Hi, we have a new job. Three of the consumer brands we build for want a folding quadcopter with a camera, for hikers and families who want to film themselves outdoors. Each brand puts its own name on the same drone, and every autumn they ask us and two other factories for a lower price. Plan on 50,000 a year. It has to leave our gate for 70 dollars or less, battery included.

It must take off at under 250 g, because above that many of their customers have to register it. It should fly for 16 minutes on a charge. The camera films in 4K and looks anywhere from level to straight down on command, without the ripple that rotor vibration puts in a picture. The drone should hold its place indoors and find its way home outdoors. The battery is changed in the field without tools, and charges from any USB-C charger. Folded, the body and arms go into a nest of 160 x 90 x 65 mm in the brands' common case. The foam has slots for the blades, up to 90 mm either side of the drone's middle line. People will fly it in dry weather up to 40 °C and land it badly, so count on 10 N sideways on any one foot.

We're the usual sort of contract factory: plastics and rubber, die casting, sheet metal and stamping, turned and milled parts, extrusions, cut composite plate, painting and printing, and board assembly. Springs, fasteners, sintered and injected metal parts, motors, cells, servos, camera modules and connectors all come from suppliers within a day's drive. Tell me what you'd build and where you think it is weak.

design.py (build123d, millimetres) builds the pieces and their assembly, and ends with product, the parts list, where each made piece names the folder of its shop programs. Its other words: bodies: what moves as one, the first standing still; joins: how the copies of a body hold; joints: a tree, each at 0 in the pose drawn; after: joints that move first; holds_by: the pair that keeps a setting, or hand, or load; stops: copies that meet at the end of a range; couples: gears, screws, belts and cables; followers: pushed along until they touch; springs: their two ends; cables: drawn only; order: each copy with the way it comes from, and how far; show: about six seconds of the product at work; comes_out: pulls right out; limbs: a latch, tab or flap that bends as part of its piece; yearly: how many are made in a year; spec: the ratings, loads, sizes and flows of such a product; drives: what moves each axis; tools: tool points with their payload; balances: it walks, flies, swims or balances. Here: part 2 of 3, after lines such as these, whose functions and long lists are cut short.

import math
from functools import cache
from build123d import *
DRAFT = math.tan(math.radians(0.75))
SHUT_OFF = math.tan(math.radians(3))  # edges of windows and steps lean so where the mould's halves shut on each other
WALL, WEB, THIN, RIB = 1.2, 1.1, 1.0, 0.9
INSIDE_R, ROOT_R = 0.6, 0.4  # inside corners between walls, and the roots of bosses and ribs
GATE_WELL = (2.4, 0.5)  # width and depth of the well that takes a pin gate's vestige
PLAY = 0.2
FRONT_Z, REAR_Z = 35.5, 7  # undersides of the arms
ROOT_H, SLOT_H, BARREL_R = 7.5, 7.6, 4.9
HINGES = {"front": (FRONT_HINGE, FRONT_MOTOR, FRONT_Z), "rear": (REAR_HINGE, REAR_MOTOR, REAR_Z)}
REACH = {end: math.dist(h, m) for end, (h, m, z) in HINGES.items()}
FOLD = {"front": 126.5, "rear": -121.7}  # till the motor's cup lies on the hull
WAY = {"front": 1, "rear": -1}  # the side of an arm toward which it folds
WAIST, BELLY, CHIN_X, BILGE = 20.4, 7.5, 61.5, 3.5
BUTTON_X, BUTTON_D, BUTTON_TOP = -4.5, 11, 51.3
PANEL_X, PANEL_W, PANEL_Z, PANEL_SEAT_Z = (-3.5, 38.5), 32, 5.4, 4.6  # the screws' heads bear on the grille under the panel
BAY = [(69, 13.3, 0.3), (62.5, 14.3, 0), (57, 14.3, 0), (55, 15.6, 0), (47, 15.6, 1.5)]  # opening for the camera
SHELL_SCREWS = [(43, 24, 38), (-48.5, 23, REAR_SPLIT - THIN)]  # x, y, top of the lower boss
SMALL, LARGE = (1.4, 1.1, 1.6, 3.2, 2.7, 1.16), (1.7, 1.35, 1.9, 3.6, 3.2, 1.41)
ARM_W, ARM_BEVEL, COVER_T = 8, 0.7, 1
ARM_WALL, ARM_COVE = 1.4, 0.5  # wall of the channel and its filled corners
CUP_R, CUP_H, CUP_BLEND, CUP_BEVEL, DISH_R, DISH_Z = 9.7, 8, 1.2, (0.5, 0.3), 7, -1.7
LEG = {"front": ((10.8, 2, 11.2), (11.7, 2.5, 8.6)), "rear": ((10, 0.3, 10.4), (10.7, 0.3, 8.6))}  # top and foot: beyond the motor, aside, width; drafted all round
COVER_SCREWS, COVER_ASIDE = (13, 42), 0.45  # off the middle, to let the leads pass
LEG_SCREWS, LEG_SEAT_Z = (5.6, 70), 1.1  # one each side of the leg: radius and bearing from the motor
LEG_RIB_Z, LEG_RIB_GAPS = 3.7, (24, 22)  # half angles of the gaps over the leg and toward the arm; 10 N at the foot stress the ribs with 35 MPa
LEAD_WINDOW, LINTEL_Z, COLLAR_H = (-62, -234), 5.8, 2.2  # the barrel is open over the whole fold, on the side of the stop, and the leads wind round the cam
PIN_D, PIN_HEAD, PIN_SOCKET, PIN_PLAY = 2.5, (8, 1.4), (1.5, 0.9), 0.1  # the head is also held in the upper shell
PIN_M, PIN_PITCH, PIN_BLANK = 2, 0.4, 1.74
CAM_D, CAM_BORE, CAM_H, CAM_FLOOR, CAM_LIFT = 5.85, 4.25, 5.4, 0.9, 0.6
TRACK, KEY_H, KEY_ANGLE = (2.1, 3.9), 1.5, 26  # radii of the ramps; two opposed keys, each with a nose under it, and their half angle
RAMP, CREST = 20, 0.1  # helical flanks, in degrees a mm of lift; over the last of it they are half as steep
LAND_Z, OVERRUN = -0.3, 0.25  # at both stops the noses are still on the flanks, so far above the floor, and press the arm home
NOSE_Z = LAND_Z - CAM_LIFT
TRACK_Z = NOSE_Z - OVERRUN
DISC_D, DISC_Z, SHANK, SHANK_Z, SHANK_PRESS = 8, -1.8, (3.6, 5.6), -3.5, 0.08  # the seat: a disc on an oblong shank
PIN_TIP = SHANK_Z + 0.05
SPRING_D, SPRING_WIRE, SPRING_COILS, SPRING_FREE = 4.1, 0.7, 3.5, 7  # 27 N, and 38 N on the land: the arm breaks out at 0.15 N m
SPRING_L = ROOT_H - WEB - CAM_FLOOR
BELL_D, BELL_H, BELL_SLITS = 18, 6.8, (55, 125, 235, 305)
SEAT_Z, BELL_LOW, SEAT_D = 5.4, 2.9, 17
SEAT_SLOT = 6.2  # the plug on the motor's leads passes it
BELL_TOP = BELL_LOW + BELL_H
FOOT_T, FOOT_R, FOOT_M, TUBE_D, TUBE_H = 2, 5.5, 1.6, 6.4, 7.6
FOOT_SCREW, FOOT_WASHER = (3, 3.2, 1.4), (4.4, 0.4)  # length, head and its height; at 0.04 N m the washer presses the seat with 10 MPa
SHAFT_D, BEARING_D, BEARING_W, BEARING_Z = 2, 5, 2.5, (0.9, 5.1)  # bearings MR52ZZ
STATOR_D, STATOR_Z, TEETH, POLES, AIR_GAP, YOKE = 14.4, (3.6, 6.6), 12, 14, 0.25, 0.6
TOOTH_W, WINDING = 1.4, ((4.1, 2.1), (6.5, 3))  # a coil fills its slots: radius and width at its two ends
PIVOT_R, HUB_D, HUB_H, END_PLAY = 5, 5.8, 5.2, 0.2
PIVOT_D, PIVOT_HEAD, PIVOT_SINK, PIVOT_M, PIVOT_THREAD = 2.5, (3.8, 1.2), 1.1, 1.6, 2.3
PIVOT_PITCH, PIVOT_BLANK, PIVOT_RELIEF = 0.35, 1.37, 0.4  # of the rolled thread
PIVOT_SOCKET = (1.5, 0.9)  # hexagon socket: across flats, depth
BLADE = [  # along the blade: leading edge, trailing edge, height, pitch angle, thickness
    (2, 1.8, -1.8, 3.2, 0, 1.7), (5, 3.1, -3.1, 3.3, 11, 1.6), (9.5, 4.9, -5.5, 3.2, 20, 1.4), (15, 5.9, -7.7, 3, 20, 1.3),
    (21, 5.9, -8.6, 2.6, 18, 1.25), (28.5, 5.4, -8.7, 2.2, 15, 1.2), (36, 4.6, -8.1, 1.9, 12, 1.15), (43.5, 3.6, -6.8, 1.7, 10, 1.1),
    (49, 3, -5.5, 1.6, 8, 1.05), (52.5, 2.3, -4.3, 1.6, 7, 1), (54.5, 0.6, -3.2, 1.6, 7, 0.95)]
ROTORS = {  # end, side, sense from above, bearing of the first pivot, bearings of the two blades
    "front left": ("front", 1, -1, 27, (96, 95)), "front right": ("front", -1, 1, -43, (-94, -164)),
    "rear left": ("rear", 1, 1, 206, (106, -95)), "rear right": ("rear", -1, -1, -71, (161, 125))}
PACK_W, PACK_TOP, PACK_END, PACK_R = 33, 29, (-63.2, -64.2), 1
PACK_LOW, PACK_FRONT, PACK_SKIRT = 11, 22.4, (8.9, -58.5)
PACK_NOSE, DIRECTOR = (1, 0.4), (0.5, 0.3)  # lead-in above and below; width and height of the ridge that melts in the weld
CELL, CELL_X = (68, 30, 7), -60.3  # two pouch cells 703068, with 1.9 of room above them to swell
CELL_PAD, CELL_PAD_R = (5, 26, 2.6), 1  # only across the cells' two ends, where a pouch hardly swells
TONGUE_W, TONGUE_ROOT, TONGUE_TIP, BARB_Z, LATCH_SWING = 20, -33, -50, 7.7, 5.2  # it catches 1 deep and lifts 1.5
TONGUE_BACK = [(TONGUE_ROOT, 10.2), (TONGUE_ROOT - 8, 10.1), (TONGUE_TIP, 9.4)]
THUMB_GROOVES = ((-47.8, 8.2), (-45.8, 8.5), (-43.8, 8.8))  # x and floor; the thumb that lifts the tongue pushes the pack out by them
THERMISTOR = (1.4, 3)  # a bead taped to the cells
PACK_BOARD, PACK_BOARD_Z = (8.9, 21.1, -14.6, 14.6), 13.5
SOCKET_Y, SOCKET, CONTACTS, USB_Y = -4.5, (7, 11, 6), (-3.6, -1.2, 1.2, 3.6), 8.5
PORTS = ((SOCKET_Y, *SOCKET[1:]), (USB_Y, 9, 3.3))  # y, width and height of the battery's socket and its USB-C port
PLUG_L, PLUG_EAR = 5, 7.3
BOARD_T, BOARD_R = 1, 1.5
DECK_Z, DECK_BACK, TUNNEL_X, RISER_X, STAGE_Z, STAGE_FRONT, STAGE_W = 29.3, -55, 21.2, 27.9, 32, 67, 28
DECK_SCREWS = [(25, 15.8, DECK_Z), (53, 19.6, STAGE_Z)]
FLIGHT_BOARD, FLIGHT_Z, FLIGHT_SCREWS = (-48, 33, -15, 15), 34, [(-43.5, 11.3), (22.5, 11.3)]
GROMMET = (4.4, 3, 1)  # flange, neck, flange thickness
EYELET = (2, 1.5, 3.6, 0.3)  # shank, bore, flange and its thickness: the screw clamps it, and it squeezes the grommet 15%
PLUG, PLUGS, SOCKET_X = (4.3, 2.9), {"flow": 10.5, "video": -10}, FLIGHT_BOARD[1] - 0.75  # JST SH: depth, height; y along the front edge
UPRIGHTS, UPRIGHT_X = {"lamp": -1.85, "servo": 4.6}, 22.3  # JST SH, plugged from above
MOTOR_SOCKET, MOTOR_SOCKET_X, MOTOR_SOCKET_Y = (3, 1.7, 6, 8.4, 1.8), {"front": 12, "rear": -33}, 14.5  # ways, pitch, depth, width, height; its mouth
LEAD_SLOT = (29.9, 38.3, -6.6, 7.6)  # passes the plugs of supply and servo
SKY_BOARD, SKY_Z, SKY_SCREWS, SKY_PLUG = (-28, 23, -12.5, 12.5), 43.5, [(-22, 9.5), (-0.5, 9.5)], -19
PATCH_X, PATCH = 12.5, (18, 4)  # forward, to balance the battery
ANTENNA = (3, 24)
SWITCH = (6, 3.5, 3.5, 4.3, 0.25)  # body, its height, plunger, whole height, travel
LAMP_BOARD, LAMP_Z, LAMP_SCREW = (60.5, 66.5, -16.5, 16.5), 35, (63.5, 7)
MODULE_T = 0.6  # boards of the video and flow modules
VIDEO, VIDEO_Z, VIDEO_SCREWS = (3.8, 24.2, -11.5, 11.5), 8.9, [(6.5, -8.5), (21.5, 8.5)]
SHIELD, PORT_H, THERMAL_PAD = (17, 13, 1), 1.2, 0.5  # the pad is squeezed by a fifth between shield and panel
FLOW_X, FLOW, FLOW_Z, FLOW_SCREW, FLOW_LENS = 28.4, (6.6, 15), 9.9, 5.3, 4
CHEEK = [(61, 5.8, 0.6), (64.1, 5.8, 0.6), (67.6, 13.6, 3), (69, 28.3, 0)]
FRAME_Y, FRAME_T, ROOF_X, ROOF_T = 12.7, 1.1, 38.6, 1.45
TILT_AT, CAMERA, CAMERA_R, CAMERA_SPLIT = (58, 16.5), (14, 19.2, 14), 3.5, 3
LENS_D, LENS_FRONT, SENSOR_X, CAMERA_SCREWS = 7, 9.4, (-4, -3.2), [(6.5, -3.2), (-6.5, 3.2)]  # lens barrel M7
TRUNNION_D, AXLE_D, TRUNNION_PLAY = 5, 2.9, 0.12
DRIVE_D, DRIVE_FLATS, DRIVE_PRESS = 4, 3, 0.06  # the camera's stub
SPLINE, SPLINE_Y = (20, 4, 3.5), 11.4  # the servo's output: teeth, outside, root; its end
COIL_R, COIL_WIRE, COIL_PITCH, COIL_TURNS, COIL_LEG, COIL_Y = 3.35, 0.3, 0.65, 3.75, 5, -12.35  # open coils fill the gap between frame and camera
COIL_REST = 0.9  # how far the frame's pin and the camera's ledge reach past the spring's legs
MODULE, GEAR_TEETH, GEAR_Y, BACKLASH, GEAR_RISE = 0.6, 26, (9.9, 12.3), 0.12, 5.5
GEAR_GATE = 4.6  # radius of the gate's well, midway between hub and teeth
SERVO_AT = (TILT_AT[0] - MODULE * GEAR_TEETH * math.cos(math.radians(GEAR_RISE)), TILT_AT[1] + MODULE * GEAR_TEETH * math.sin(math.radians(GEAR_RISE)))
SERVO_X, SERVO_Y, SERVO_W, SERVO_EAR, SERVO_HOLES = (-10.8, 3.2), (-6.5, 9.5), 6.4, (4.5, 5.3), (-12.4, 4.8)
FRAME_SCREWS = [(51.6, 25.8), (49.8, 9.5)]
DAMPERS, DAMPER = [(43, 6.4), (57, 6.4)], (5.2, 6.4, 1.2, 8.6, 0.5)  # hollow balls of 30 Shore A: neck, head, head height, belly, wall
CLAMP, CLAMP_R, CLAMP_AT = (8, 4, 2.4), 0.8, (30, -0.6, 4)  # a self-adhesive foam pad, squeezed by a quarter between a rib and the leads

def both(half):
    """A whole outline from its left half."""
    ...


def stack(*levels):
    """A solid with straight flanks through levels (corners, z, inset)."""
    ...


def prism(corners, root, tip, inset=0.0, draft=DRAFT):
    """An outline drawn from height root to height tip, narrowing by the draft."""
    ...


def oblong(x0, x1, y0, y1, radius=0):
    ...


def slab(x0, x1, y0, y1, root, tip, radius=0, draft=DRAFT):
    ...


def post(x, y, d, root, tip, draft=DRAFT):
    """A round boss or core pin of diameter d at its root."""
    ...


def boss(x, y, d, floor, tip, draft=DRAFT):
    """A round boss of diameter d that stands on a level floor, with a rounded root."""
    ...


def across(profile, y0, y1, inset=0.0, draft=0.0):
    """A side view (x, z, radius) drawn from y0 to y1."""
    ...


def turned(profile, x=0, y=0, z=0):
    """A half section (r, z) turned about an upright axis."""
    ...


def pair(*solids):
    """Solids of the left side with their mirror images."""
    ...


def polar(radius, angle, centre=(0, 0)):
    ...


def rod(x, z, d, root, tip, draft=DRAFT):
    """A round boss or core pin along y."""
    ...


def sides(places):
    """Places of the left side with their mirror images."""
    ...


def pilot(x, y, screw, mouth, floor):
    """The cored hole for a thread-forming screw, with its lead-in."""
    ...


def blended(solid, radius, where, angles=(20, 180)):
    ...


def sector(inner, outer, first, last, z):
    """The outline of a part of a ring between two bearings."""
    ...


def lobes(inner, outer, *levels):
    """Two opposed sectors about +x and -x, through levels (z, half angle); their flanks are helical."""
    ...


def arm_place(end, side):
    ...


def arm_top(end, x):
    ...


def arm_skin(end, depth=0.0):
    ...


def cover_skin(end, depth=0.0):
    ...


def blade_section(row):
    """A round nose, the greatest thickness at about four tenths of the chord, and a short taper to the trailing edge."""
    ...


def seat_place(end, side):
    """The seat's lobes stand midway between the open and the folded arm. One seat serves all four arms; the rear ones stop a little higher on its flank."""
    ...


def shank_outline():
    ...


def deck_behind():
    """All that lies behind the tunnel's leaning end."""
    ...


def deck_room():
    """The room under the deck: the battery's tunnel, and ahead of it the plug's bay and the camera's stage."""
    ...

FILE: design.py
@cache
def make_deck():
    half, top, stage = PACK_W / 2 + 0.25 + THIN, DECK_Z + THIN, STAGE_Z + THIN
    (ear_x, ear_y, ear_z), (wing_x, wing_y, _) = SHELL_SCREWS[1], DECK_SCREWS[1]
    plug_top = PACK_BOARD_Z + BOARD_T + SOCKET[2] + THIN
    plugs = [(PACK_FRONT + PLUG_L / 2, SOCKET_Y + side * PLUG_EAR) for side in (1, -1)]
    riser = [(RISER_X - 1, DECK_Z), (RISER_X - 1, top), (RISER_X, top, INSIDE_R), (RISER_X + 0.1, stage, INSIDE_R + THIN), (RISER_X + 2, stage), (RISER_X + 2, DECK_Z)]
    with BuildPart() as deck:
        add(blended(slab(DECK_BACK - 1, TUNNEL_X + 0.2, -half, half, top, ear_z, draft=-DRAFT * 0.7), INSIDE_R + THIN, lambda at: at.Z > top - 0.1 and abs(at.Y) > half - 0.1))
        add(slab(TUNNEL_X, RISER_X + THIN, -half, half, DECK_Z, top, draft=0))
        add(pair(slab(ear_x - 2.8, ear_x + 2.8, half - 0.5, ear_y + 2.6, ear_z, ear_z + THIN, 1, 0)))
        add(across(riser, -STAGE_W / 2, STAGE_W / 2))
        add(prism(both([(STAGE_FRONT, STAGE_W / 2 - 2, 2), (wing_x + 3, STAGE_W / 2 + 1, 2), (wing_x + 2.6, wing_y + 2.6, 2), (wing_x - 2.6, wing_y + 2.6, 2),
                        (wing_x - 6, STAGE_W / 2 - 0.1, 2), (RISER_X + 1.8, STAGE_W / 2 - 0.1, 0)]), STAGE_Z, stage, draft=0))
        add([*deck_room(), deck_behind()], mode=Mode.SUBTRACT)
        add([boss(x, y, SMALL[3] + 0.4, top, FLIGHT_Z - GROMMET[2]) for x, y in sides(FLIGHT_SCREWS)])
        add([boss(x, y, SMALL[3], stage, LAMP_Z) for x, y in sides([LAMP_SCREW])])
        add([boss(x, y, SMALL[3] + 0.2, DECK_Z, plug_top) for x, y in plugs])
        add(slab(*LEAD_SLOT, stage + 1, STAGE_Z - 1, 1, 0), mode=Mode.SUBTRACT)
        add([slab(x, x + 11, -7, 7, top + 1, DECK_Z - 1, 2, 0) for x in range(-38, 10, 15)], mode=Mode.SUBTRACT)  # air between cells and board
        add([post(x, y, LARGE[2], z - 1, z + 2, 0) for x, y, z in sides([*DECK_SCREWS, SHELL_SCREWS[1]])], mode=Mode.SUBTRACT)
        add([post(x, y, DAMPER[0], STAGE_Z - 1, stage + 1, 0) for x, y in sides(DAMPERS)], mode=Mode.SUBTRACT)
        add([pilot(x, y, SMALL, FLIGHT_Z - GROMMET[2], DECK_Z - 0.1) for x, y in sides(FLIGHT_SCREWS)], mode=Mode.SUBTRACT)
        add([pilot(x, y, SMALL, LAMP_Z, STAGE_Z - 0.1) for x, y in sides([LAMP_SCREW])], mode=Mode.SUBTRACT)
        add([pilot(x, y, SMALL, plug_top, plug_top + 4.5) for x, y in plugs], mode=Mode.SUBTRACT)
    return deck.part


# Arms, hinges, motors and blades

def lead_window(end, clear=0.0):
    """The gap in the back of the barrel."""
    first, last = sorted(WAY[end] * angle for angle in LEAD_WINDOW)
    lean = SHUT_OFF * LINTEL_Z
    levels = ((0, lean, math.degrees(lean / (BARREL_R - THIN / 2)) - 0.4), (LINTEL_Z, 0, -0.4))
    return Solid.make_loft([sector(2.5, 6.5 + out, first + clear - grow, last - clear + grow, z) for z, out, grow in levels])


def lead_easing(end):
    """The wall on the side of the stop ends square, and eases the leads into the barrel."""
    outline = lambda edge: [(x, -WAY[end] * y) for x, y in ((1.2, 2), (1.2, 6), (edge, 6), (edge, 2.4 + 0.19 * (5.6 - edge)), (5.6, 2.4), (5.6, 2))]
    return stack((outline(2.4), LINTEL_Z, 0), (outline(2.4 + SHUT_OFF * LINTEL_Z), 0, -DRAFT * 0.7 * LINTEL_Z))


def motor_seat(end):
    return post(REACH[end], 0, SEAT_D, SEAT_Z, CUP_H + 1, -DRAFT)


def foot_holes(x=0):
    return [polar(FOOT_R, angle, (x, 0)) for angle in (0, 120, 240)]


def cover_screws(end):
    """Each screw's place in the left arm, and the height of the face under its head."""
    radius, bearing = LEG_SCREWS
    return [(x, WAY[end] * COVER_ASIDE, 1.2) for x in COVER_SCREWS] + [(*polar(radius, side * bearing, (REACH[end], 0)), LEG_SEAT_Z) for side in (1, -1)]


@cache
def make_arm(end):
    reach, hand, roof, hole = REACH[end], -WAY[end], ROOT_H - WEB, (PIN_D + PIN_PLAY) / 2
    bosses = [(x, y, seat + RIB, min(arm_top(end, x), ROOT_H) if x < reach else SEAT_Z) for x, y, seat in cover_screws(end)]
    bore, rim, lean = CAM_D / 2 + PLAY, BARREL_R - THIN / 2, SHUT_OFF * (roof + 0.1 - LINTEL_Z)
    with BuildPart() as arm:
        add(arm_skin(end))
        add(arm_skin(end, THIN), mode=Mode.SUBTRACT)
        add(turned([(bore, LINTEL_Z), (rim, LINTEL_Z), (rim + lean, roof + 0.1), (bore - lean, roof + 0.1)]))  # the cam rises into this ring, so that no lead gets over its rim
        add([post(x, y, SMALL[3] - PLAY * (x < reach), low, top - 0.5, -DRAFT) for x, y, low, top in bosses])
        add(slab(CLAMP_AT[0] - 5, CLAMP_AT[0] + 5, *sorted((0, -hand * THIN)), CLAMP_AT[2] - CLAMP[1] / 2, ROOT_H - 0.2, draft=-DRAFT * 0.7))  # behind the lead clamp
        add([motor_seat(end), lead_window(end), lead_easing(end)], mode=Mode.SUBTRACT)
        add(slab(reach - SEAT_D / 2 + 0.5, reach - 3.9, -SEAT_SLOT / 2, SEAT_SLOT / 2, 3, SEAT_Z + 0.1, 0.6), mode=Mode.SUBTRACT)  # for the motor's leads
        add([post(x, y, FOOT_M + PLAY, 3, CUP_H, 0) for x, y in foot_holes(reach)], mode=Mode.SUBTRACT)
        add(turned([(0, roof - 0.1), (hole, roof - 0.1), (hole, ROOT_H - 0.25), (hole + 0.35, ROOT_H + 0.1), (0, ROOT_H + 0.1)]), mode=Mode.SUBTRACT)
        add([pilot(x, y, SMALL, low, top - WEB if x < reach else top + 0.1) for x, y, low, top in bosses], mode=Mode.SUBTRACT)
    return arm.part


def cover_wells(end):
    return [post(x, y, SMALL[4] + 0.2, seat, DISH_Z - 1, -DRAFT) for x, y, seat in cover_screws(end)]


def leg_ribs(end):
    """Two deep ribs that stand inside the motor's cup, pass the screws and run on down the leg's flanks."""
    reach, outer, floor, (beyond, aside, _) = REACH[end], CUP_R - THIN - 0.12, -HINGES[end][2], LEG[end][0]
    bearing, (over, behind) = math.degrees(math.atan2(aside, beyond)), LEG_RIB_GAPS
    room = cover_skin(end, THIN / 2) + post(reach, 0, 2 * CUP_R, COVER_T, CUP_H, 0)
    levels = [(z, DRAFT * (z - COVER_T)) for z in (floor, LEG_RIB_Z)]
    ribs = [Solid.make_loft([sector(outer - WEB + lean, outer - lean, first + 7 * lean, last - 7 * lean, z) for z, lean in levels])
            for first, last in ((bearing + over, 180 - behind), (behind - 180, bearing - over))]
    return [rib.translate((reach, 0, 0)) & room for rib in ribs]


@cache
def make_cover(end):
    """The strip that closes the arm from below, with the leg."""
    reach, lip, keyway = REACH[end], ARM_W / 2 - ARM_WALL - 0.12, KEY_ANGLE + 0.8
    strip_screws, leg_screws = cover_screws(end)[:2], cover_screws(end)[2:]
    with BuildPart() as cover:
        add(cover_skin(end))
        add(cover_skin(end, THIN), mode=Mode.SUBTRACT)
        add([post(x, y, SMALL[4] + 1.3, seat - 0.7, seat + RIB) for x, y, seat in strip_screws])
        add([boss(x, y, SMALL[4] + 2.1, DISH_Z + WALL, seat + RIB) & cover_skin(end, THIN / 2) for x, y, seat in leg_screws])
        add(leg_ribs(end))
        for first, last in ((COVER_SCREWS[0] + 5, COVER_SCREWS[1] - 5), (COVER_SCREWS[1] + 5, reach - CUP_R - 3)):  # lips that locate it in the channel
            add(pair(slab(first, last, lip - THIN, lip, COVER_T - 0.1, COVER_T + 0.8)))
        add(post(0, 0, 2 * (BARREL_R - THIN - 0.08), COVER_T - 0.1, COLLAR_H))  # a collar in the barrel takes the cam's keys
        add(slab(0, BARREL_R + 0.5, -lip, lip, COVER_T - 0.1, COLLAR_H))
        add(post(0, 0, 2 * BARREL_R - 0.1, COVER_T - 0.1, COLLAR_H) & lead_window(end, 1.5))
        add(cover_wells(end), mode=Mode.SUBTRACT)
        add([post(x, y, SMALL[2], seat - 0.1, seat + 2, 0) for x, y, seat in cover_screws(end)], mode=Mode.SUBTRACT)
        add(turned([(0, -0.1), ((CAM_D + PIN_PLAY) / 2, -0.1), ((CAM_D + PIN_PLAY) / 2, COLLAR_H - 0.2), (CAM_D / 2 + 0.25, COLLAR_H + 0.1), (0, COLLAR_H + 0.1)]), mode=Mode.SUBTRACT)
        add(lobes(TRACK[0], TRACK[1] + PIN_PLAY / 2, (-0.1, keyway), (COLLAR_H - 0.3, keyway), (COLLAR_H + 0.1, keyway + 4)), mode=Mode.SUBTRACT)
    return cover.part


def make_front_left_arm():
    return make_arm("front")


def make_front_right_arm():
    return mirror(make_arm("front"), Plane.XZ)


def make_rear_left_arm():
    return make_arm("rear")


def make_rear_right_arm():
    return mirror(make_arm("rear"), Plane.XZ)


def make_front_left_leg():
    return make_cover("front")


def make_front_right_leg():
    return mirror(make_cover("front"), Plane.XZ)


def make_rear_left_foot():
    return make_cover("rear")


def make_rear_right_foot():
    return mirror(make_cover("rear"), Plane.XZ)


def make_hinge_cam():
    """A cup round the spring, with a key and a nose at +x and at -x."""
    outer, bore, hole, hub = CAM_D / 2, CAM_BORE / 2, (PIN_D + PIN_PLAY) / 2, TRACK[0] - 0.1
    shoulder = KEY_ANGLE + RAMP * (NOSE_Z + CREST)
    with BuildPart() as cam:
        with BuildSketch(Plane.XZ):
            Polygon((0, NOSE_Z), (hub, NOSE_Z), (hub, 0), (outer, 0), (outer, KEY_H), (outer - 0.04, CAM_H), (0, CAM_H), align=None)
        revolve(axis=Axis.Z)
        add(lobes(hub - 0.2, TRACK[1], (NOSE_Z, shoulder - 2 * RAMP * CREST), (NOSE_Z + CREST, shoulder), (0, KEY_ANGLE), (KEY_H, KEY_ANGLE)))
        with BuildSketch(Plane.XZ):
            Polygon((0, NOSE_Z), (hole, NOSE_Z), (hole, CAM_FLOOR - 0.2), (hole + 0.2, CAM_FLOOR), (bore, CAM_FLOOR), (bore + 0.04, CAM_H), (0, CAM_H), align=None)
        revolve(axis=Axis.Z, mode=Mode.SUBTRACT)
        add(slab(-GATE_WELL[0] / 4, GATE_WELL[0] / 4, 0, hub + 0.2, NOSE_Z + GATE_WELL[1], NOSE_Z - 0.1, draft=-SHUT_OFF), mode=Mode.SUBTRACT)  # the gate's well, in the hub's end
    return cam.part


def seat_blank(bore):
    """The cam's counterpart, with a lobe at +x and at -x; z = 0 at the arm's underside."""
    half = lambda z: FOLD["front"] / 2 - KEY_ANGLE - RAMP * z
    with BuildPart() as seat:
        add(post(0, 0, DISC_D, DISC_Z, TRACK_Z, 0))
        add(lobes(TRACK[0], DISC_D / 2, (TRACK_Z, half(TRACK_Z)), (LAND_Z - CREST, half(LAND_Z - CREST)), (LAND_Z, half(LAND_Z + CREST))))
        add(stack((shank_outline(), DISC_Z, 0), (shank_outline(), SHANK_Z + 0.3, 0), (shank_outline(), SHANK_Z, 0.2)))
        with Locations((0, 0, TRACK_Z)):
            CounterBoreHole(bore / 2, PIN_M / 2 + 0.03, PIN_PITCH)  # relief for the screw's run-out
    return seat.part


def make_hinge_seat():
    with BuildPart() as seat:
        add(seat_blank(PIN_M))
    return seat.part


def make_lead_clamp():
    with BuildPart() as clamp:
        with BuildSketch():
            RectangleRounded(*CLAMP[:2], CLAMP_R)
        extrude(amount=CLAMP[2])
    return clamp.part


def make_hinge_spring():
    with BuildPart() as spring:
        with BuildSketch():
            Circle(SPRING_D / 2)
            Circle(SPRING_D / 2 - SPRING_WIRE, mode=Mode.SUBTRACT)
        extrude(amount=SPRING_L)
    return spring.part


def hinge_pin_profile(thread=PIN_M):
    """z = 0 at the arm's underside; the shoulder seats on the floor of the seat."""
    shank, head, tip, top = PIN_D / 2, PIN_HEAD[0] / 2, PIN_TIP, ROOT_H + PIN_HEAD[1]
    return [(0, tip), (thread / 2 - 0.25, tip), (thread / 2, tip + 0.25), (thread / 2, TRACK_Z - PIN_PITCH - 0.05), (PIN_BLANK / 2, TRACK_Z - PIN_PITCH), (PIN_BLANK / 2, TRACK_Z),
            (shank, TRACK_Z), (shank, ROOT_H), (head, ROOT_H), (head, top - 0.4), (head - 0.4, top), (0, top)]


def socket_screw(profile, socket):
    """A special screw from its half section, with a hexagon socket (across flats, depth)."""
    with BuildPart() as screw:
        with BuildSketch(Plane.XZ):
            Polygon(*profile, align=None)
        revolve(axis=Axis.Z)
        with BuildSketch(Plane.XY.offset(profile[-1][1])):
            RegularPolygon(socket[0] / 2, 6, major_radius=False)
        extrude(amount=-socket[1], mode=Mode.SUBTRACT)
    return screw.part


def make_hinge_pin():
    return socket_screw(hinge_pin_profile(), PIN_SOCKET)


def make_motor_foot():
    with BuildPart() as foot:
        with BuildSketch():
            Circle(TUBE_D / 2 + 0.4)
            with PolarLocations(FOOT_R / 2, 3):
                SlotCenterToCenter(FOOT_R, 3.2)
            with PolarLocations(FOOT_R, 3):
                Circle(FOOT_M / 2, mode=Mode.SUBTRACT)
        extrude(amount=FOOT_T)
        Cylinder(TUBE_D / 2, TUBE_H, align=(Align.CENTER, Align.CENTER, Align.MIN))
        with BuildSketch(Plane.XZ):
            low, high = BEARING_Z[0] + BEARING_W, BEARING_Z[1]
            Polygon((0, 0), (BEARING_D / 2, 0), (BEARING_D / 2, low), (2.1, low), (2.1, high), (BEARING_D / 2, high), (BEARING_D / 2, TUBE_H), (0, TUBE_H), align=None)
        revolve(axis=Axis.Z, mode=Mode.SUBTRACT)
    return foot.part


def make_motor_stator():
    with BuildPart() as stator:
        with BuildSketch(Plane.XY.offset(STATOR_Z[0])):
            Circle(STATOR_D / 2)
            Circle(STATOR_D / 2 - 0.5, mode=Mode.SUBTRACT)
            with PolarLocations(STATOR_D / 2, TEETH, 180 / TEETH):
                Rectangle(2, 0.9, mode=Mode.SUBTRACT)
            with PolarLocations(STATOR_D / 2 - 2, TEETH):
                Rectangle(3.4, TOOTH_W)
            Circle(TUBE_D / 2 + 0.7)
            Circle(TUBE_D / 2, mode=Mode.SUBTRACT)
        extrude(amount=STATOR_Z[1] - STATOR_Z[0])
    return stator.part


def make_motor_winding():
    middle, stack_h = sum(STATOR_Z) / 2, STATOR_Z[1] - STATOR_Z[0]
    with BuildPart() as coil:
        for radius, wide in WINDING:
            with BuildSketch(Plane.YZ.offset(radius)):
                with Locations((0, middle)):
                    RectangleRounded(wide, stack_h + 1.1, 0.6)
        loft(ruled=True)
        with Locations((0, 0, middle)):
            Box(STATOR_D, TOOTH_W + 0.04, stack_h + 0.04, mode=Mode.SUBTRACT)
    with BuildPart() as winding:
        with PolarLocations(0, TEETH):
            add(coil.part)
        with BuildSketch(Plane.XY.offset(FOOT_T + 0.3)):  # the links between the coils
            Circle(5.6)
            Circle(4.6, mode=Mode.SUBTRACT)
        extrude(amount=1)
    return winding.part


def make_motor_bearing():
    with BuildPart() as bearing:
        with BuildSketch(Plane.XZ):
            with Locations(((SHAFT_D + BEARING_D) / 4 + 0.005, BEARING_W / 2)):
                Rectangle((BEARING_D - SHAFT_D) / 2 - 0.01, BEARING_W)
                with GridLocations(0, BEARING_W, 1, 2):
                    Rectangle(0.7, 0.3, mode=Mode.SUBTRACT)  # the shields
        revolve(axis=Axis.Z)
    return bearing.part

def make_motor_bell():
    outer, inner, shaft, collar = BELL_D / 2, BELL_D / 2 - YOKE, SHAFT_D / 2, BELL_TOP - PIVOT_THREAD
    with BuildPart() as bell:
        with BuildSketch(Plane.XZ):
            Polygon((0, 0.15), (shaft, 0.15), (shaft, 0.45), (0.75, 0.45), (0.75, BEARING_Z[0] - 0.02), (shaft, BEARING_Z[0] - 0.02), (shaft, TUBE_H + 0.02), (1.4, TUBE_H + 0.02),
                    (2, BELL_TOP - 0.9), (inner, BELL_TOP - 0.9), (inner, BELL_LOW), (outer, BELL_LOW), (outer, BELL_TOP - 0.5), (outer - 0.15, BELL_TOP - 0.15),
                    (outer - 0.5, BELL_TOP), (0, BELL_TOP), align=None)
        revolve(axis=Axis.Z)
        with BuildSketch(Plane.XY.offset(collar)):
            with PolarLocations(PIVOT_R, 2):
                Circle(1.7)
        extrude(amount=PIVOT_THREAD - 0.4)
        with BuildSketch(Plane.XY.offset(BELL_TOP)):
            with PolarLocations(PIVOT_R, 2):
                Circle(PIVOT_M / 2)
            for angle in BELL_SLITS:
                with PolarLocations(5.3, 1, angle):
                    SlotOverall(4.6, 1.3)
        extrude(amount=collar - BELL_TOP, mode=Mode.SUBTRACT)
        with Locations(*[(x, 0, BELL_TOP) for x in (PIVOT_R, -PIVOT_R)]):  # relief for the screws' run-out
            Hole(PIVOT_M / 2 + 0.03, PIVOT_RELIEF)
    return bell.part


def make_motor_magnets():
    back = BELL_D / 2 - YOKE
    with BuildPart() as magnets:
        with BuildSketch(Plane.XY.offset(STATOR_Z[0] - 0.4)):
            Circle(back)
            Circle(STATOR_D / 2 + AIR_GAP, mode=Mode.SUBTRACT)
            with PolarLocations(back - 1.25, POLES):
                Rectangle(2, 0.7, mode=Mode.SUBTRACT)  # between the poles
        extrude(amount=STATOR_Z[1] - STATOR_Z[0] + 0.8)
    return magnets.part


def make_motor_clip():
    with BuildPart() as clip:
        with BuildSketch(Plane.XY.offset(0.46)):
            Circle(1.7)
            Circle(0.75, mode=Mode.SUBTRACT)
            with Locations((1.5, 0)):
                Rectangle(2, 1.1, mode=Mode.SUBTRACT)
        extrude(amount=0.4)
    return clip.part


@cache
def make_anticlockwise_blade():
    """Along +x from its pivot, the leading edge at +y."""
    hub, bore, well, waist = HUB_D / 2, (PIVOT_D + PLAY) / 2, PIVOT_HEAD[0] / 2 + 0.15, BLADE[0][3]
    with BuildPart() as blade:
        with BuildSketch(Plane.XZ):
            Polygon((0, 0), (hub - 0.05, 0), (hub, waist), (hub - 0.03, HUB_H), (0, HUB_H), align=None)
        revolve(axis=Axis.Z)
        add(Solid.make_loft([blade_section(row) for row in BLADE]))
        with BuildSketch(Plane.XZ):
            Polygon((0, 0), (bore, 0), (bore + 0.04, HUB_H - PIVOT_SINK), (well, HUB_H - PIVOT_SINK), (well + 0.02, HUB_H), (0, HUB_H), align=None)
        revolve(axis=Axis.Z, mode=Mode.SUBTRACT)
    return blade.part


def make_clockwise_blade():
    return mirror(make_anticlockwise_blade(), Plane.XZ)


def blade_screw_profile(thread=PIVOT_M):
    """z = 0 at the shoulder that seats on the bell."""
    head, under, top = PIVOT_HEAD[0] / 2, HUB_H - PIVOT_SINK + END_PLAY, HUB_H - PIVOT_SINK + END_PLAY + PIVOT_HEAD[1]
    return [(0, -PIVOT_THREAD), (thread / 2 - 0.15, -PIVOT_THREAD), (thread / 2, 0.15 - PIVOT_THREAD), (thread / 2, -PIVOT_PITCH - 0.05), (PIVOT_BLANK / 2, -PIVOT_PITCH),
            (PIVOT_BLANK / 2, 0), (PIVOT_D / 2, 0), (PIVOT_D / 2, under), (head, under), (head, top - 0.4), (head - 0.15, top - 0.12), (head - 0.5, top), (0, top)]


def make_blade_screw():
    return socket_screw(blade_screw_profile(), PIVOT_SOCKET)


def make_screw(size, length, pointed=True):
    """A pan-head screw with a cross recess; z = 0 under the head."""
    d, head, high = size[0], size[4], size[5]
    tip = (0.15, d * 0.8) if pointed else (d * 0.38, d * 0.12)
    with BuildPart() as screw:
        with BuildSketch(Plane.XZ):
            Polygon((0, -length), (tip[0], -length), (d / 2, tip[1] - length), (d / 2, 0), (head / 2, 0), (head / 2, high * 0.55), (head * 0.34, high), (0, high), align=None)
        revolve(axis=Axis.Z)
        with BuildSketch(Plane.XY.offset(high)):
            Rectangle(d, d * 0.25)
            Rectangle(d * 0.25, d)
        extrude(amount=-high * 0.6, mode=Mode.SUBTRACT)
    return screw.part


def make_motor_screw():
    with BuildPart() as screw:
        add(make_screw((FOOT_M, 0, 0, 0, *FOOT_SCREW[1:]), FOOT_SCREW[0], pointed=False))
        Cylinder(FOOT_WASHER[0] / 2, FOOT_WASHER[1], align=(Align.CENTER, Align.CENTER, Align.MIN))
    return screw.part


# Battery

def pack_outline():
    return both([(PACK_FRONT, PACK_W / 2, 1.5), (PACK_END[0], PACK_W / 2, 1.5), (PACK_END[1], 0, 120)])


def lid_seat():
    """What is cut from the case's rim for the lid; the skirt stays at the back."""
    return slab(PACK_SKIRT[1], 40, -30, 30, PACK_LOW + RIB, -5, draft=-SHUT_OFF)


def pack_notches():
    """For the socket and the charging port; open toward the lid."""
    board = PACK_BOARD_Z + BOARD_T
    return [slab(PACK_FRONT - 2, 40, y - wide / 2 - 0.15, y + wide / 2 + 0.15, board + high + 0.15, PACK_LOW, draft=-SHUT_OFF) for y, wide, high in PORTS]


def nose_bevel(z, rise, inset):
    """The lead-in along the pack's front edge at height z."""
    x, run = PACK_FRONT - inset, abs(rise)
    return across([(x - 2 * run, z - rise), (x + run, z + 2 * rise), (x + run, z - rise)], -PACK_W, PACK_W)


def directors():
    """The ridges that melt into the case's rim in the ultrasonic weld; they are drawn as moulded."""
    (wide, high), rim, y, x = DIRECTOR, PACK_LOW + RIB, (PACK_W - WALL) / 2, PACK_FRONT - WALL / 2
    runs = [oblong(PACK_SKIRT[1] + 0.5, PACK_FRONT - 1.6, side * y - wide / 2, side * y + wide / 2) for side in (1, -1)]
    ends = [1 - y, *(middle + side * (port / 2 + 0.75) for middle, port, _ in PORTS for side in (-1, 1)), y - 1]
    runs += [oblong(x - wide / 2, x + wide / 2, first, last) for first, last in zip(ends[::2], ends[1::2])]
    return [stack((run, rim, 0), (run, rim + high, wide / 2 - 0.03)) for run in runs]


@cache
def make_battery_case():
    board, hollow = PACK_BOARD_Z + BOARD_T, [(x, y, max(radius, WALL + INSIDE_R + 0.3)) for x, y, radius in pack_outline()]
    with BuildPart() as case:
        add(blended(prism(pack_outline(), PACK_SKIRT[0], PACK_TOP, draft=DRAFT * 0.7), PACK_R, lambda at: at.Z > PACK_TOP - 0.1))
        add(nose_bevel(PACK_TOP, -PACK_NOSE[0], DRAFT * 0.7 * (PACK_TOP - PACK_SKIRT[0])), mode=Mode.SUBTRACT)
        add(blended(prism(hollow, PACK_SKIRT[0] - 1, PACK_TOP - WALL, WALL, DRAFT * 0.7), INSIDE_R, lambda at: at.Z > PACK_TOP - WALL - 0.1), mode=Mode.SUBTRACT)
        add(lid_seat(), mode=Mode.SUBTRACT)
        for x in (PACK_BOARD[0] + 1, PACK_BOARD[1] - 3.3):  # ribs that hold the board down and the cells back
            add(pair(slab(x - WEB / 2, x + WEB / 2, PACK_BOARD[3] - 0.7, PACK_W / 2 - 0.6, board, PACK_TOP - 0.5, draft=-DRAFT * 0.7)))
        add(pack_notches(), mode=Mode.SUBTRACT)
    return case.part


def tongue_profile():
    top, low = PACK_LOW + 0.1, PACK_SKIRT[0]
    return [(TONGUE_ROOT + 1.7, top), (TONGUE_ROOT, top), *TONGUE_BACK, (TONGUE_TIP, BARB_Z), (TONGUE_TIP + 1, BARB_Z), (TONGUE_TIP + 9, low), (TONGUE_ROOT + 0.6, low), (TONGUE_ROOT + 1.4, low + 0.8)]


@cache
def make_battery_lid():
    """The pack's floor, with the tongue that latches it in the hull. The floor is shut under the cells, and is the tongue's stop."""
    rim, half, inner = PACK_LOW + RIB, PACK_W / 2 - 0.03, PACK_W / 2 - WALL - 0.2
    with BuildPart() as lid:
        add(prism(both([(PACK_FRONT - 0.03, half, 1.5), (PACK_SKIRT[1] + 0.1, half, 0), (PACK_SKIRT[1] + 0.1, inner, 0), (PACK_END[0] + WALL + 0.2, inner, 1)]), PACK_LOW, rim, draft=0))
        add(nose_bevel(PACK_LOW, PACK_NOSE[1], 0.03), mode=Mode.SUBTRACT)
        add(directors())
        add(across(tongue_profile(), -TONGUE_W / 2, TONGUE_W / 2))
        add([slab(x, x + THIN, -TONGUE_W / 3, TONGUE_W / 3, floor, BARB_Z - 1, draft=-DRAFT) for x, floor in THUMB_GROOVES], mode=Mode.SUBTRACT)
        add(slab(CELL_X - 1.2, CELL_X - 0.3, -10, 10, rim - 0.1, rim + 2.5))  # behind the cells
        add(pair(slab(PACK_BOARD[0] - 0.6, PACK_BOARD[1], PACK_BOARD[3] - 0.8, inner, rim - 0.1, PACK_BOARD_Z)))  # ledges under the board; they also locate the lid
        add(slab(PACK_BOARD[0] - 1.05, PACK_BOARD[0] - 0.1, -10, 10, rim - 0.1, PACK_BOARD_Z + BOARD_T))
        for y, wide, high in PORTS:  # these fill the notches under the board
            reach = wide / 2 + SHUT_OFF * high
            add(slab(PACK_FRONT - WALL, PACK_FRONT - 0.1, y - reach, y + reach, rim - 0.1, PACK_BOARD_Z + BOARD_T - 0.1))
    return lid.part


def make_cell():
    with BuildPart() as cell:
        Box(*CELL, align=(Align.MIN, Align.CENTER, Align.MIN))
        fillet(cell.edges().filter_by(Axis.X), 1.5)
    return cell.part


def make_cell_pad():
    with BuildPart() as pad:
        with BuildSketch():
            RectangleRounded(*CELL_PAD[:2], CELL_PAD_R)
        extrude(amount=CELL_PAD[2])
    return pad.part


def make_cell_thermistor():
    with BuildPart() as bead:
        Box(THERMISTOR[0], THERMISTOR[1], THERMISTOR[1], align=(Align.MIN, Align.CENTER, Align.CENTER))
        fillet(bead.edges().filter_by(Axis.X), 1)
    return bead.part


def make_battery_socket():
    """Its mouth at x = 0, on the board at z = 0."""
    with BuildPart() as socket:
        Box(*SOCKET, align=(Align.MAX, Align.CENTER, Align.MIN))
        with Locations(*[(0, y, SOCKET[2] / 2) for y in CONTACTS]):
            Box(10.6, 0.64, 4, mode=Mode.SUBTRACT)
    return socket.part


def make_battery_plug():
    with BuildPart() as plug:
        Box(PLUG_L, SOCKET[1], SOCKET[2] + THIN, align=(Align.MIN, Align.CENTER, Align.MIN))
        with BuildSketch(Plane.XY.offset(SOCKET[2])):
            with Locations((PLUG_L / 2, 0)):
                SlotCenterToCenter(2 * PLUG_EAR, 3.6, rotation=90)
                with GridLocations(0, 2 * PLUG_EAR, 1, 2):
                    Circle(SMALL[2] / 2, mode=Mode.SUBTRACT)
        extrude(amount=THIN)
        with Locations(*[(0, y, SOCKET[2] / 2) for y in CONTACTS]):
            Box(4.8, 0.6, 3.4, align=(Align.MAX, Align.CENTER, Align.CENTER))
    return plug.part


# Boards and modules; each has its underside at z = 0

def make_board(extent, holes=(), hole_d=0.0):
    x0, x1, y0, y1 = extent
    with BuildPart() as board:
        with BuildSketch():
            with Locations(((x0 + x1) / 2, (y0 + y1) / 2)):
                RectangleRounded(x1 - x0, y1 - y0, BOARD_R)
            if holes:
                with Locations(*holes):
                    Circle(hole_d / 2, mode=Mode.SUBTRACT)
        extrude(amount=BOARD_T)
    return board.part


def make_flight_board():
    return make_board(FLIGHT_BOARD, sides(FLIGHT_SCREWS), GROMMET[1])


def make_satellite_board():
    return make_board(SKY_BOARD, sides(SKY_SCREWS), SMALL[2])


def make_lamp_board():
    return make_board(LAMP_BOARD, sides([LAMP_SCREW]), SMALL[2])


def make_battery_board():
    return make_board(PACK_BOARD)


def make_socket(ways):
    """A JST SH socket with its keyed plug in it; the leads leave at x = 0 toward +x."""
    with BuildPart() as socket:
        Box(PLUG[0], ways + 2, PLUG[1], align=(Align.MAX, Align.CENTER, Align.MIN))
        with Locations((0, 0, PLUG[1] / 2)):
            Box(1.4, ways + 0.8, 2, align=(Align.MIN, Align.CENTER, Align.CENTER))
        with Locations((-PLUG[0], 0, 0)):
            with GridLocations(0, 1, 1, ways):
                Box(0.7, 0.25, 0.4, align=(Align.MAX, Align.CENTER, Align.MIN))
    return socket.part


def make_upright_socket(ways):
    """A top-entry JST SH socket with its keyed plug in it; the leads leave upward."""
    with BuildPart() as socket:
        Box(PLUG[1], ways + 2, PLUG[0], align=(Align.CENTER, Align.CENTER, Align.MIN))
        with Locations((0, 0, PLUG[0])):
            Box(2, ways + 0.8, 1.4, align=(Align.CENTER, Align.CENTER, Align.MIN))
    return socket.part


def make_power_socket(ways, pitch, deep, wide, high):
    """A flat socket whose keyed plug is pressed in from above; the leads leave at x = 0 toward +x."""
    with BuildPart() as socket:
        Box(deep, wide, high - 0.3, align=(Align.MAX, Align.CENTER, Align.MIN))
        with Locations((0.4, 0, 0.3)):
            Box(deep - 0.6, ways * pitch + 0.6, high - 0.3, align=(Align.MAX, Align.CENTER, Align.MIN))
    return socket.part


def make_grommet():
    flange, neck, lip = GROMMET
    with BuildPart() as grommet:
        with BuildSketch(Plane.XZ):
            Polygon((EYELET[0] / 2, -lip), (flange / 2, -lip), (flange / 2, 0), (neck / 2, 0), (neck / 2, BOARD_T), (flange / 2, BOARD_T),
                    (flange / 2 - 0.3, BOARD_T + lip), (EYELET[0] / 2, BOARD_T + lip), align=None)
        revolve(axis=Axis.Z)
    return grommet.part


def make_eyelet():
    (shank, bore, flange), low, top = (d / 2 for d in EYELET[:3]), -GROMMET[2], BOARD_T + GROMMET[2]
    with BuildPart() as eyelet:
        with BuildSketch(Plane.XZ):
            Polygon((bore, low), (shank, low), (shank, top - EYELET[3]), (flange, top - EYELET[3]), (flange, top), (bore, top), align=None)
        revolve(axis=Axis.Z)
    return eyelet.part


def make_patch_antenna():
    with BuildPart() as patch:
        with BuildSketch():
            RectangleRounded(PATCH[0], PATCH[0], 1.5)
        extrude(amount=PATCH[1] - 0.1)
        with BuildSketch(Plane.XY.offset(PATCH[1] - 0.1)):
            Rectangle(PATCH[0] - 4, PATCH[0] - 4)
        extrude(amount=0.1)
    return patch.part


def make_leg_antenna():
    with BuildPart() as antenna:
        Cylinder(ANTENNA[0] / 2, ANTENNA[1], align=(Align.CENTER, Align.CENTER, Align.MIN))
    return antenna.part


def make_switch_body():
    with BuildPart() as body:
        Box(SWITCH[0], SWITCH[0], SWITCH[1], align=(Align.CENTER, Align.CENTER, Align.MIN))
        with GridLocations(7.4, 4.5, 2, 2):
            Box(1.6, 0.7, 0.3, align=(Align.CENTER, Align.CENTER, Align.MIN))
        with Locations((0, 0, SWITCH[1])):
            Hole(SWITCH[2] / 2 + 0.05, 1 + SWITCH[4])
    return body.part


def make_switch_plunger():
    with BuildPart() as plunger:
        with Locations((0, 0, SWITCH[3])):
            Cylinder(SWITCH[2] / 2, SWITCH[3] - SWITCH[1] + 1, align=(Align.CENTER, Align.CENTER, Align.MAX))
    return plunger.part


def make_video_module():
    x0, x1, y0, y1 = VIDEO
    with BuildPart() as module:
        with BuildSketch():
            with Locations(((x0 + x1) / 2, 0)):
                RectangleRounded(x1 - x0, y1 - y0, 1)
            with Locations(*VIDEO_SCREWS):
                Circle(SMALL[2] / 2, mode=Mode.SUBTRACT)
        extrude(amount=MODULE_T)
        with Locations(((x0 + x1) / 2, 0, 0)):  # the shield over processor and radio
            Box(*SHIELD, align=(Align.CENTER, Align.CENTER, Align.MAX))
        with Locations((x0 + 7, 3, MODULE_T)):  # flash memory
            Box(11.5, 13, 1, align=(Align.CENTER, Align.CENTER, Align.MIN))
        with Locations((x1 - 2, -4, MODULE_T)):  # sockets
            Box(3.6, 15, PORT_H, align=(Align.CENTER, Align.CENTER, Align.MIN))
    return module.part


def make_thermal_pad():
    with BuildPart() as pad:
        Box(SHIELD[0] - 2, SHIELD[1] - 1, THERMAL_PAD, align=(Align.CENTER, Align.CENTER, Align.MIN))
    return pad.part


def make_flow_module():
    with BuildPart() as module:
        with BuildSketch():
            RectangleRounded(*FLOW, 1)
            with GridLocations(0, 2 * FLOW_SCREW, 1, 2):
                Circle(SMALL[2] / 2, mode=Mode.SUBTRACT)
        extrude(amount=MODULE_T)
        Box(5.6, 5.6, 1.8, align=(Align.CENTER, Align.CENTER, Align.MAX))
        with Locations((0, 0, MODULE_T)):  # socket
            Box(2.6, 5.4, 0.8, align=(Align.CENTER, Align.CENTER, Align.MIN))
        Cylinder(FLOW_LENS / 2, FLOW_Z - PANEL_Z - 0.3, align=(Align.CENTER, Align.CENTER, Align.MAX))
    return module.part


# Camera

def frame_outline(back):
    roof, step = CHEEK[-1][1], BAY[-1][0] + 0.9
    return [*CHEEK, (ROOF_X, roof, 0), (back, SERVO_AT[1] + 3.4, 1), (back, SERVO_AT[1] - 3.4, 1), (step - 4, 10, 1), (step, 10, 0.4), (step + 0.1, BELLY + 0.1, 0.6), (59.6, BELLY + 0.1, 0.6)]


@cache
def make_camera_frame():
    """The right cheek with the roof, the back wall and the servo's pillars."""
    (x, z), roof, inner = SERVO_AT, CHEEK[-1][1], -FRAME_Y - 0.1
    with BuildPart() as frame:
        add(across(frame_outline(x + SERVO_HOLES[0] - 1.8), -FRAME_Y - FRAME_T, -FRAME_Y))
        add(stack((oblong(ROOF_X + 0.1, CHEEK[-1][0] - 0.3, roof - ROOF_T, roof), -inner, 0), (oblong(ROOF_X + 0.4, CHEEK[-1][0] - 0.6, roof - 1.2, roof - 0.25), -FRAME_Y, 0)).rotate(Axis.X, 90))
        for first, last in ((SERVO_HOLES[0] - 1.5, SERVO_X[0] - 0.25), (SERVO_X[1] + 0.25, SERVO_HOLES[1] + 1.5)):
            add(across(oblong(x + first, x + last, z - 1.7, z + 1.7), SERVO_EAR[0], inner, draft=-DRAFT * 0.7))
        add(across(oblong(x + SERVO_HOLES[1] + 0.55, x + SERVO_HOLES[1] + 1.45, 10.4, roof - 0.8), SERVO_EAR[0] - 0.5, inner, draft=-DRAFT * 0.7))
        add([rod(u, v, SMALL[3] - 0.2, FRAME_Y, inner, -DRAFT * 0.7) for u, v in FRAME_SCREWS])
        add(rod(TILT_AT[0] - COIL_R - COIL_WIRE / 2 - 0.8, TILT_AT[1] - COIL_LEG + 0.8, 1.6, COIL_Y + COIL_REST, inner, -DRAFT))  # for the spring's leg
        add(rod(*TILT_AT, TRUNNION_D + TRUNNION_PLAY, -20, -10, 0), mode=Mode.SUBTRACT)
        add([pilot(u, v, SMALL, -FRAME_Y, 4.5 - FRAME_Y).rotate(Axis.X, 90) for u, v in FRAME_SCREWS], mode=Mode.SUBTRACT)
        add([pilot(x + u, z, SMALL, -SERVO_EAR[0], 4.5 - SERVO_EAR[0]).rotate(Axis.X, 90) for u in SERVO_HOLES], mode=Mode.SUBTRACT)
        add([post(u, v, DAMPER[0], roof - 1.6, roof + 1, 0) for u, v in sides(DAMPERS)], mode=Mode.SUBTRACT)
    return frame.part


@cache
def make_camera_cheek():
    """The left cheek; it shuts the gears in."""
    roof = CHEEK[-1][1]
    with BuildPart() as cheek:
        add(across(frame_outline(ROOF_X - 1), FRAME_Y, FRAME_Y + FRAME_T))
        add(across(oblong(54.5, 66, roof - 2.4, roof - 1.3), FRAME_Y + 0.1, FRAME_Y - 1.5))  # ledge that locates it under the roof
        add([rod(*TILT_AT, AXLE_D + TRUNNION_PLAY, 10, 20, 0), rod(*SERVO_AT, SMALL[4] + 0.6, 10, 20, 0), *(rod(u, v, SMALL[2], 10, 20, 0) for u, v in FRAME_SCREWS)], mode=Mode.SUBTRACT)
    return cheek.part


def camera_skin(depth=0.0):
    """The camera's body, drawn along z and then laid along x; widest at its trunnions."""
    long, wide, high = CAMERA
    outline, half = oblong(-high / 2, high / 2, -wide / 2, wide / 2, 2.2), long / 2
    bevel = CAMERA_R * 0.6
    return stack((outline, depth - half, bevel + depth * 0.4), (outline, bevel - half + depth * 0.4, depth + 0.08), (outline, 0, depth), (outline, half - bevel - depth * 0.4, depth + 0.08),
                 (outline, half - depth, bevel + depth * 0.4)).rotate(Axis.Y, 90)


def camera_room():
    long, wide, high = CAMERA
    outline, half, bevel = oblong(-high / 2, high / 2, -wide / 2, wide / 2, 2.2), long / 2, CAMERA_R * 0.6
    return stack((outline, THIN - half, bevel + 0.4), (outline, bevel - half + 0.4, THIN + 0.15), (outline, CAMERA_SPLIT, THIN), (outline, half - bevel - 0.4, THIN + 0.08),
                 (outline, half - WALL, bevel + 0.4)).rotate(Axis.Y, 90)


def stud(y, z, d, root, tip, draft=DRAFT):
    """A round boss or core pin along x."""
    return post(-z, y, d, root, tip, draft).rotate(Axis.Y, 90)


def cable_groove():
    return slab(-0.8, 0.8, -FRAME_Y - 3, -CAMERA[1] / 2 + 1.5, -0.8, 9, draft=-DRAFT).rotate(Axis.Y, 90)


def camera_wells():
    return [stud(y, z, SMALL[4] + 0.1, SENSOR_X[0] - THIN, -CAMERA[0] / 2 - 1, -DRAFT) for y, z in CAMERA_SCREWS]


def lens_bore():
    return stud(0, 0, LENS_D + 0.15, LENS_FRONT + 1, 0, -DRAFT)


@cache
def make_camera_back():
    """About its tilt axis, the lens toward +x."""
    half, side = CAMERA[0] / 2, CAMERA[1] / 2 - 0.5
    with BuildPart() as back:
        add(camera_skin())
        split(bisect_by=Plane.YZ.offset(CAMERA_SPLIT), keep=Keep.BOTTOM)
        add(camera_room(), mode=Mode.SUBTRACT)
        add([stud(y, z, SMALL[3] + 1, -half, SENSOR_X[0]) & camera_skin(THIN / 2) for y, z in CAMERA_SCREWS])
        add([rod(0, 0, TRUNNION_D + 0.8, -side, PLAY - FRAME_Y, 0), rod(0, 0, TRUNNION_D, -side, -FRAME_Y - FRAME_T, 0), rod(0, 0, AXLE_D, side, FRAME_Y + FRAME_T, 0)])
        with BuildSketch(Plane.XZ.offset(-side)):
            Circle(DRIVE_D / 2)
            Rectangle(DRIVE_FLATS, DRIVE_D, mode=Mode.INTERSECT)
        extrude(amount=side - FRAME_Y + PLAY)
        ledge = COIL_R + COIL_WIRE / 2
        add(slab(ledge, ledge + WEB, COIL_Y + COIL_PITCH * COIL_TURNS - COIL_REST, -side, 0, -COIL_LEG + 0.2, draft=DRAFT * 0.7).rotate(Axis.Y, 90))  # for the spring's leg
        add(cable_groove(), mode=Mode.SUBTRACT)
        add(camera_wells(), mode=Mode.SUBTRACT)
        add([stud(y, z, SMALL[2], -half, 0, 0) for y, z in CAMERA_SCREWS], mode=Mode.SUBTRACT)
    return back.part


@cache
def make_camera_front():
    half = CAMERA[0] / 2
    with BuildPart() as front:
        add(camera_skin())
        split(bisect_by=Plane.YZ.offset(CAMERA_SPLIT), keep=Keep.TOP)
        add(camera_room(), mode=Mode.SUBTRACT)
        add(stud(0, 0, LENS_D + 2.5, half - 0.1, LENS_FRONT + 0.3, 0.06))
        add([stud(y, z, SMALL[3] - 0.3, SENSOR_X[1], half, -DRAFT * 0.7) & camera_skin(THIN / 2) for y, z in CAMERA_SCREWS])
        add(lens_bore(), mode=Mode.SUBTRACT)
        add([pilot(-z, y, SMALL, SENSOR_X[1], SENSOR_X[1] + 5.2).rotate(Axis.Y, 90) for y, z in CAMERA_SCREWS], mode=Mode.SUBTRACT)
    return front.part


def make_camera_module():
    with BuildPart() as module:
        with BuildSketch(Plane.YZ.offset(SENSOR_X[0])):
            RectangleRounded(16.4, 11.2, 1.4)
            with Locations(*CAMERA_SCREWS):
                Circle(SMALL[2] / 2, mode=Mode.SUBTRACT)
        extrude(amount=SENSOR_X[1] - SENSOR_X[0])
        with BuildSketch(Plane.YZ.offset(SENSOR_X[1])):
            Rectangle(8.6, 8.6)
        extrude(amount=5.5)
        with BuildSketch(Plane.XY):
            Polygon((0, 0), (0, LENS_D / 2), (LENS_FRONT, LENS_D / 2), (LENS_FRONT, 2.8), (LENS_FRONT - 0.7, 1.8), (LENS_FRONT - 0.3, 0.9), (LENS_FRONT - 0.2, 0), align=None)
        revolve(axis=Axis.X)
    return module.part


def gear_blank():
    """Involute teeth, pressure angle 20 degrees; a tooth points to +x."""
    pitch = MODULE * GEAR_TEETH / 2
    base, root, tip = pitch * math.cos(math.radians(20)), pitch - 1.25 * MODULE, pitch + MODULE
    involute = lambda r: math.degrees(math.tan(math.acos(base / r)) - math.acos(base / r))
    half = lambda r: 90 / GEAR_TEETH - math.degrees(BACKLASH / 4 / pitch) + involute(pitch) - involute(r)
    with BuildPart() as gear:
        with BuildSketch():
            with BuildLine():
                for k in range(GEAR_TEETH):
                    at = k * 360 / GEAR_TEETH
                    for side in (-1, 1):
                        Line(polar(root, at + side * half(base)), polar(base, at + side * half(base)))
                        ThreePointArc(*(polar(r, at + side * half(r)) for r in (base, pitch, tip)))
                    Line(polar(tip, at - half(tip)), polar(tip, at + half(tip)))
                    Line(polar(root, at + half(base)), polar(root, at + 360 / GEAR_TEETH - half(base)))
            make_face()
        extrude(amount=GEAR_Y[1] - GEAR_Y[0])
        with Locations((0, GEAR_GATE, GEAR_Y[1] - GEAR_Y[0])):
            Hole(GATE_WELL[0] / 2, GATE_WELL[1])
    return gear.part


def make_tilt_gear():
    """Pressed on the camera's two flats."""
    with BuildPart() as gear:
        add(gear_blank())
        with BuildSketch():
            Circle((DRIVE_D - DRIVE_PRESS) / 2)
            Rectangle(DRIVE_FLATS - DRIVE_PRESS, DRIVE_D + 1, mode=Mode.INTERSECT)
        extrude(amount=5, mode=Mode.SUBTRACT)
        chamfer([edge for edge in gear.edges().group_by(Axis.Z)[0] if (edge @ 0.5).length < DRIVE_D], 0.3)
    return gear.part


def spline_outline(play=0.0):
    teeth, outside, root = SPLINE
    return [polar(((root, outside)[k % 2] + play) / 2, k * 180 / teeth) for k in range(2 * teeth)]


def make_servo_gear():
    """Screwed down on the servo's spline."""
    with BuildPart() as gear:
        add(gear_blank())
        with BuildSketch():
            Polygon(*spline_outline(0.02), align=None)
        extrude(amount=SPLINE_Y - GEAR_Y[0], mode=Mode.SUBTRACT)
        Hole(SMALL[2] / 2)
    return gear.part


def make_tilt_spring():
    wire, high = COIL_WIRE / 2, COIL_PITCH * COIL_TURNS
    with BuildPart() as spring:
        with BuildSketch(Plane.XY.offset(-wire)):
            Circle(COIL_R + wire)
            Circle(COIL_R - wire, mode=Mode.SUBTRACT)
        extrude(amount=high + COIL_WIRE)
        with BuildSketch(Plane((-COIL_R, 0.3, 0.01), z_dir=(0, 1, 0)), Plane((-0.3, COIL_R, high - 0.01), z_dir=(-1, 0, 0))):
            Circle(wire)
        extrude(amount=COIL_LEG - 0.3)
    return spring.part


def make_servo_case():
    """About its output, which points to +y."""
    with BuildPart() as case:
        with BuildSketch(Plane.XZ.offset(-SERVO_Y[0])):
            with Locations((sum(SERVO_X) / 2, 0)):
                RectangleRounded(SERVO_X[1] - SERVO_X[0], SERVO_W, 0.6)
        extrude(amount=SERVO_Y[0] - SERVO_Y[1])
        with BuildSketch(Plane.XZ.offset(-SERVO_EAR[0])):
            with Locations((sum(SERVO_HOLES) / 2, 0)):
                SlotCenterToCenter(SERVO_HOLES[1] - SERVO_HOLES[0], 3)
            with Locations(*[(x, 0) for x in SERVO_HOLES]):
                Circle(SMALL[2] / 2, mode=Mode.SUBTRACT)
        extrude(amount=SERVO_EAR[0] - SERVO_EAR[1])
        add(rod(0, 0, DRIVE_D + 0.06, SERVO_Y[1] - 2.03, SERVO_Y[1] + 1, 0), mode=Mode.SUBTRACT)
    return case.part


def make_servo_output():
    with BuildPart() as output:
        with BuildSketch(Plane.XZ.offset(-GEAR_Y[0])):
            Circle(DRIVE_D / 2)
        extrude(amount=GEAR_Y[0] - SERVO_Y[1] + 2)
        with BuildSketch(Plane.XZ.offset(-GEAR_Y[0])):
            Polygon(*spline_outline(), align=None)
        extrude(amount=GEAR_Y[0] - SPLINE_Y)
        add(rod(0, 0, SMALL[1], SPLINE_Y, SERVO_Y[1] - 2, 0), mode=Mode.SUBTRACT)
    return output.part


def damper_hollow(past=0.0):
    """The bore and the ball's inside, which the mould's pin forms."""
    bore, wall, gap = DAMPER[0] / 2 - DAMPER[4], DAMPER[4], STAGE_Z - CHEEK[-1][1]
    low, high = -ROOF_T - DAMPER[2] - past / 20, gap + THIN + DAMPER[2] + past
    with BuildPart() as hollow:
        with BuildSketch(Plane.XZ):
            with BuildLine():
                Polyline((bore, gap - wall), (bore, high), (0, high), (0, low), (bore, low), (bore, wall))
                ThreePointArc((bore, wall), (DAMPER[3] / 2 - wall, gap / 2), (bore, gap - wall))
            make_face()
        revolve(axis=Axis.Z)
    return hollow.part


def make_damper():
    """z = 0 on the camera frame's roof."""
    neck, head, cap, belly = DAMPER[0] / 2, DAMPER[1] / 2, DAMPER[2], DAMPER[3] / 2
    gap, low, high = STAGE_Z - CHEEK[-1][1], -ROOF_T, STAGE_Z - CHEEK[-1][1] + THIN
    with BuildPart() as damper:
        with BuildSketch(Plane.XZ):
            with BuildLine():
                Polyline((neck + 0.4, gap), (neck, gap), (neck, high), (head, high), (head, high + 0.4), (neck, high + cap), (0, high + cap), (0, low - cap), (neck, low - cap),
                         (head, low - 0.4), (head, low), (neck, low), (neck, -0.1), (neck + 0.4, -0.1))
                ThreePointArc((neck + 0.4, -0.1), (belly, gap / 2), (neck + 0.4, gap))
            make_face()
        revolve(axis=Axis.Z)
        add(damper_hollow(), mode=Mode.SUBTRACT)
    return damper.part


# Where everything sits

UP, DOWN, FORE, AFT, LEFT, RIGHT = (0, 0, 1), (0, 0, -1), (1, 0, 0), (-1, 0, 0), (0, 1, 0), (0, -1, 0)
ARMS = {name: arm_place(end, side) for name, (end, side, *_) in ROTORS.items()}
FEET = {name: ARMS[name] * Pos(REACH[end], 0, SEAT_Z) for name, (end, *_) in ROTORS.items()}
BELLS = {name: Location(FEET[name].position, (0, 0, bearing)) for name, (end, side, sense, bearing, blades) in ROTORS.items()}
PIVOTS = {(name, k): BELLS[name] * Rot(0, 0, 180 * k) * Pos(PIVOT_R, 0, BELL_TOP) for name in ROTORS for k in (0, 1)}
BLADES = {(name, k): Location(place.position, (0, 0, ROTORS[name][4][k])) for (name, k), place in PIVOTS.items()}
HANDS = {sense: [key for key in BLADES if ROTORS[key[0]][2] == sense] for sense in (1, -1)}
SEATS = [seat_place(end, side) for end, side, *_ in ROTORS.values()]
CLAMPS = [ARMS[name] * Pos(CLAMP_AT[0], -side * WAY[end] * CLAMP_AT[1], CLAMP_AT[2]) * Rot(90 * side * WAY[end], 0, 0) for name, (end, side, *_) in ROTORS.items()]
ANTENNAS = [ARMS[name] * Pos(REACH[end] + LEG[end][1][0], side * LEG[end][1][1], THIN - FRONT_Z) for name, (end, side, *_) in ROTORS.items() if end == "front"]
CAMERA_AT = Pos(TILT_AT[0], 0, TILT_AT[1])

SERVO = Pos(SERVO_AT[0], 0, SERVO_AT[1])
MESH = Rot(0, 2 * GEAR_RISE - 180 / GEAR_TEETH, 0)  # turns a gap of the servo's gear to a tooth of the camera's
ON_AXLE = Pos(0, GEAR_Y[0], 0) * Rot(-90, 0, 0)
SWITCH_AT = Pos(BUTTON_X, 0, SKY_Z + BOARD_T)
PACK_PORT = Pos(PACK_FRONT, SOCKET_Y, PACK_BOARD_Z + BOARD_T)
FLIGHT_TOP = FLIGHT_Z + BOARD_T
SOCKETS = {name: Pos(SOCKET_X, y, FLIGHT_TOP) for name, y in PLUGS.items()} | {name: Pos(UPRIGHT_X, y, FLIGHT_TOP) for name, y in UPRIGHTS.items()}
MOTOR_SOCKETS = [Pos(MOTOR_SOCKET_X[end], side * MOTOR_SOCKET_Y, FLIGHT_TOP) * Rot(0, 0, 90 * side) for end, side, *_ in ROTORS.values()]
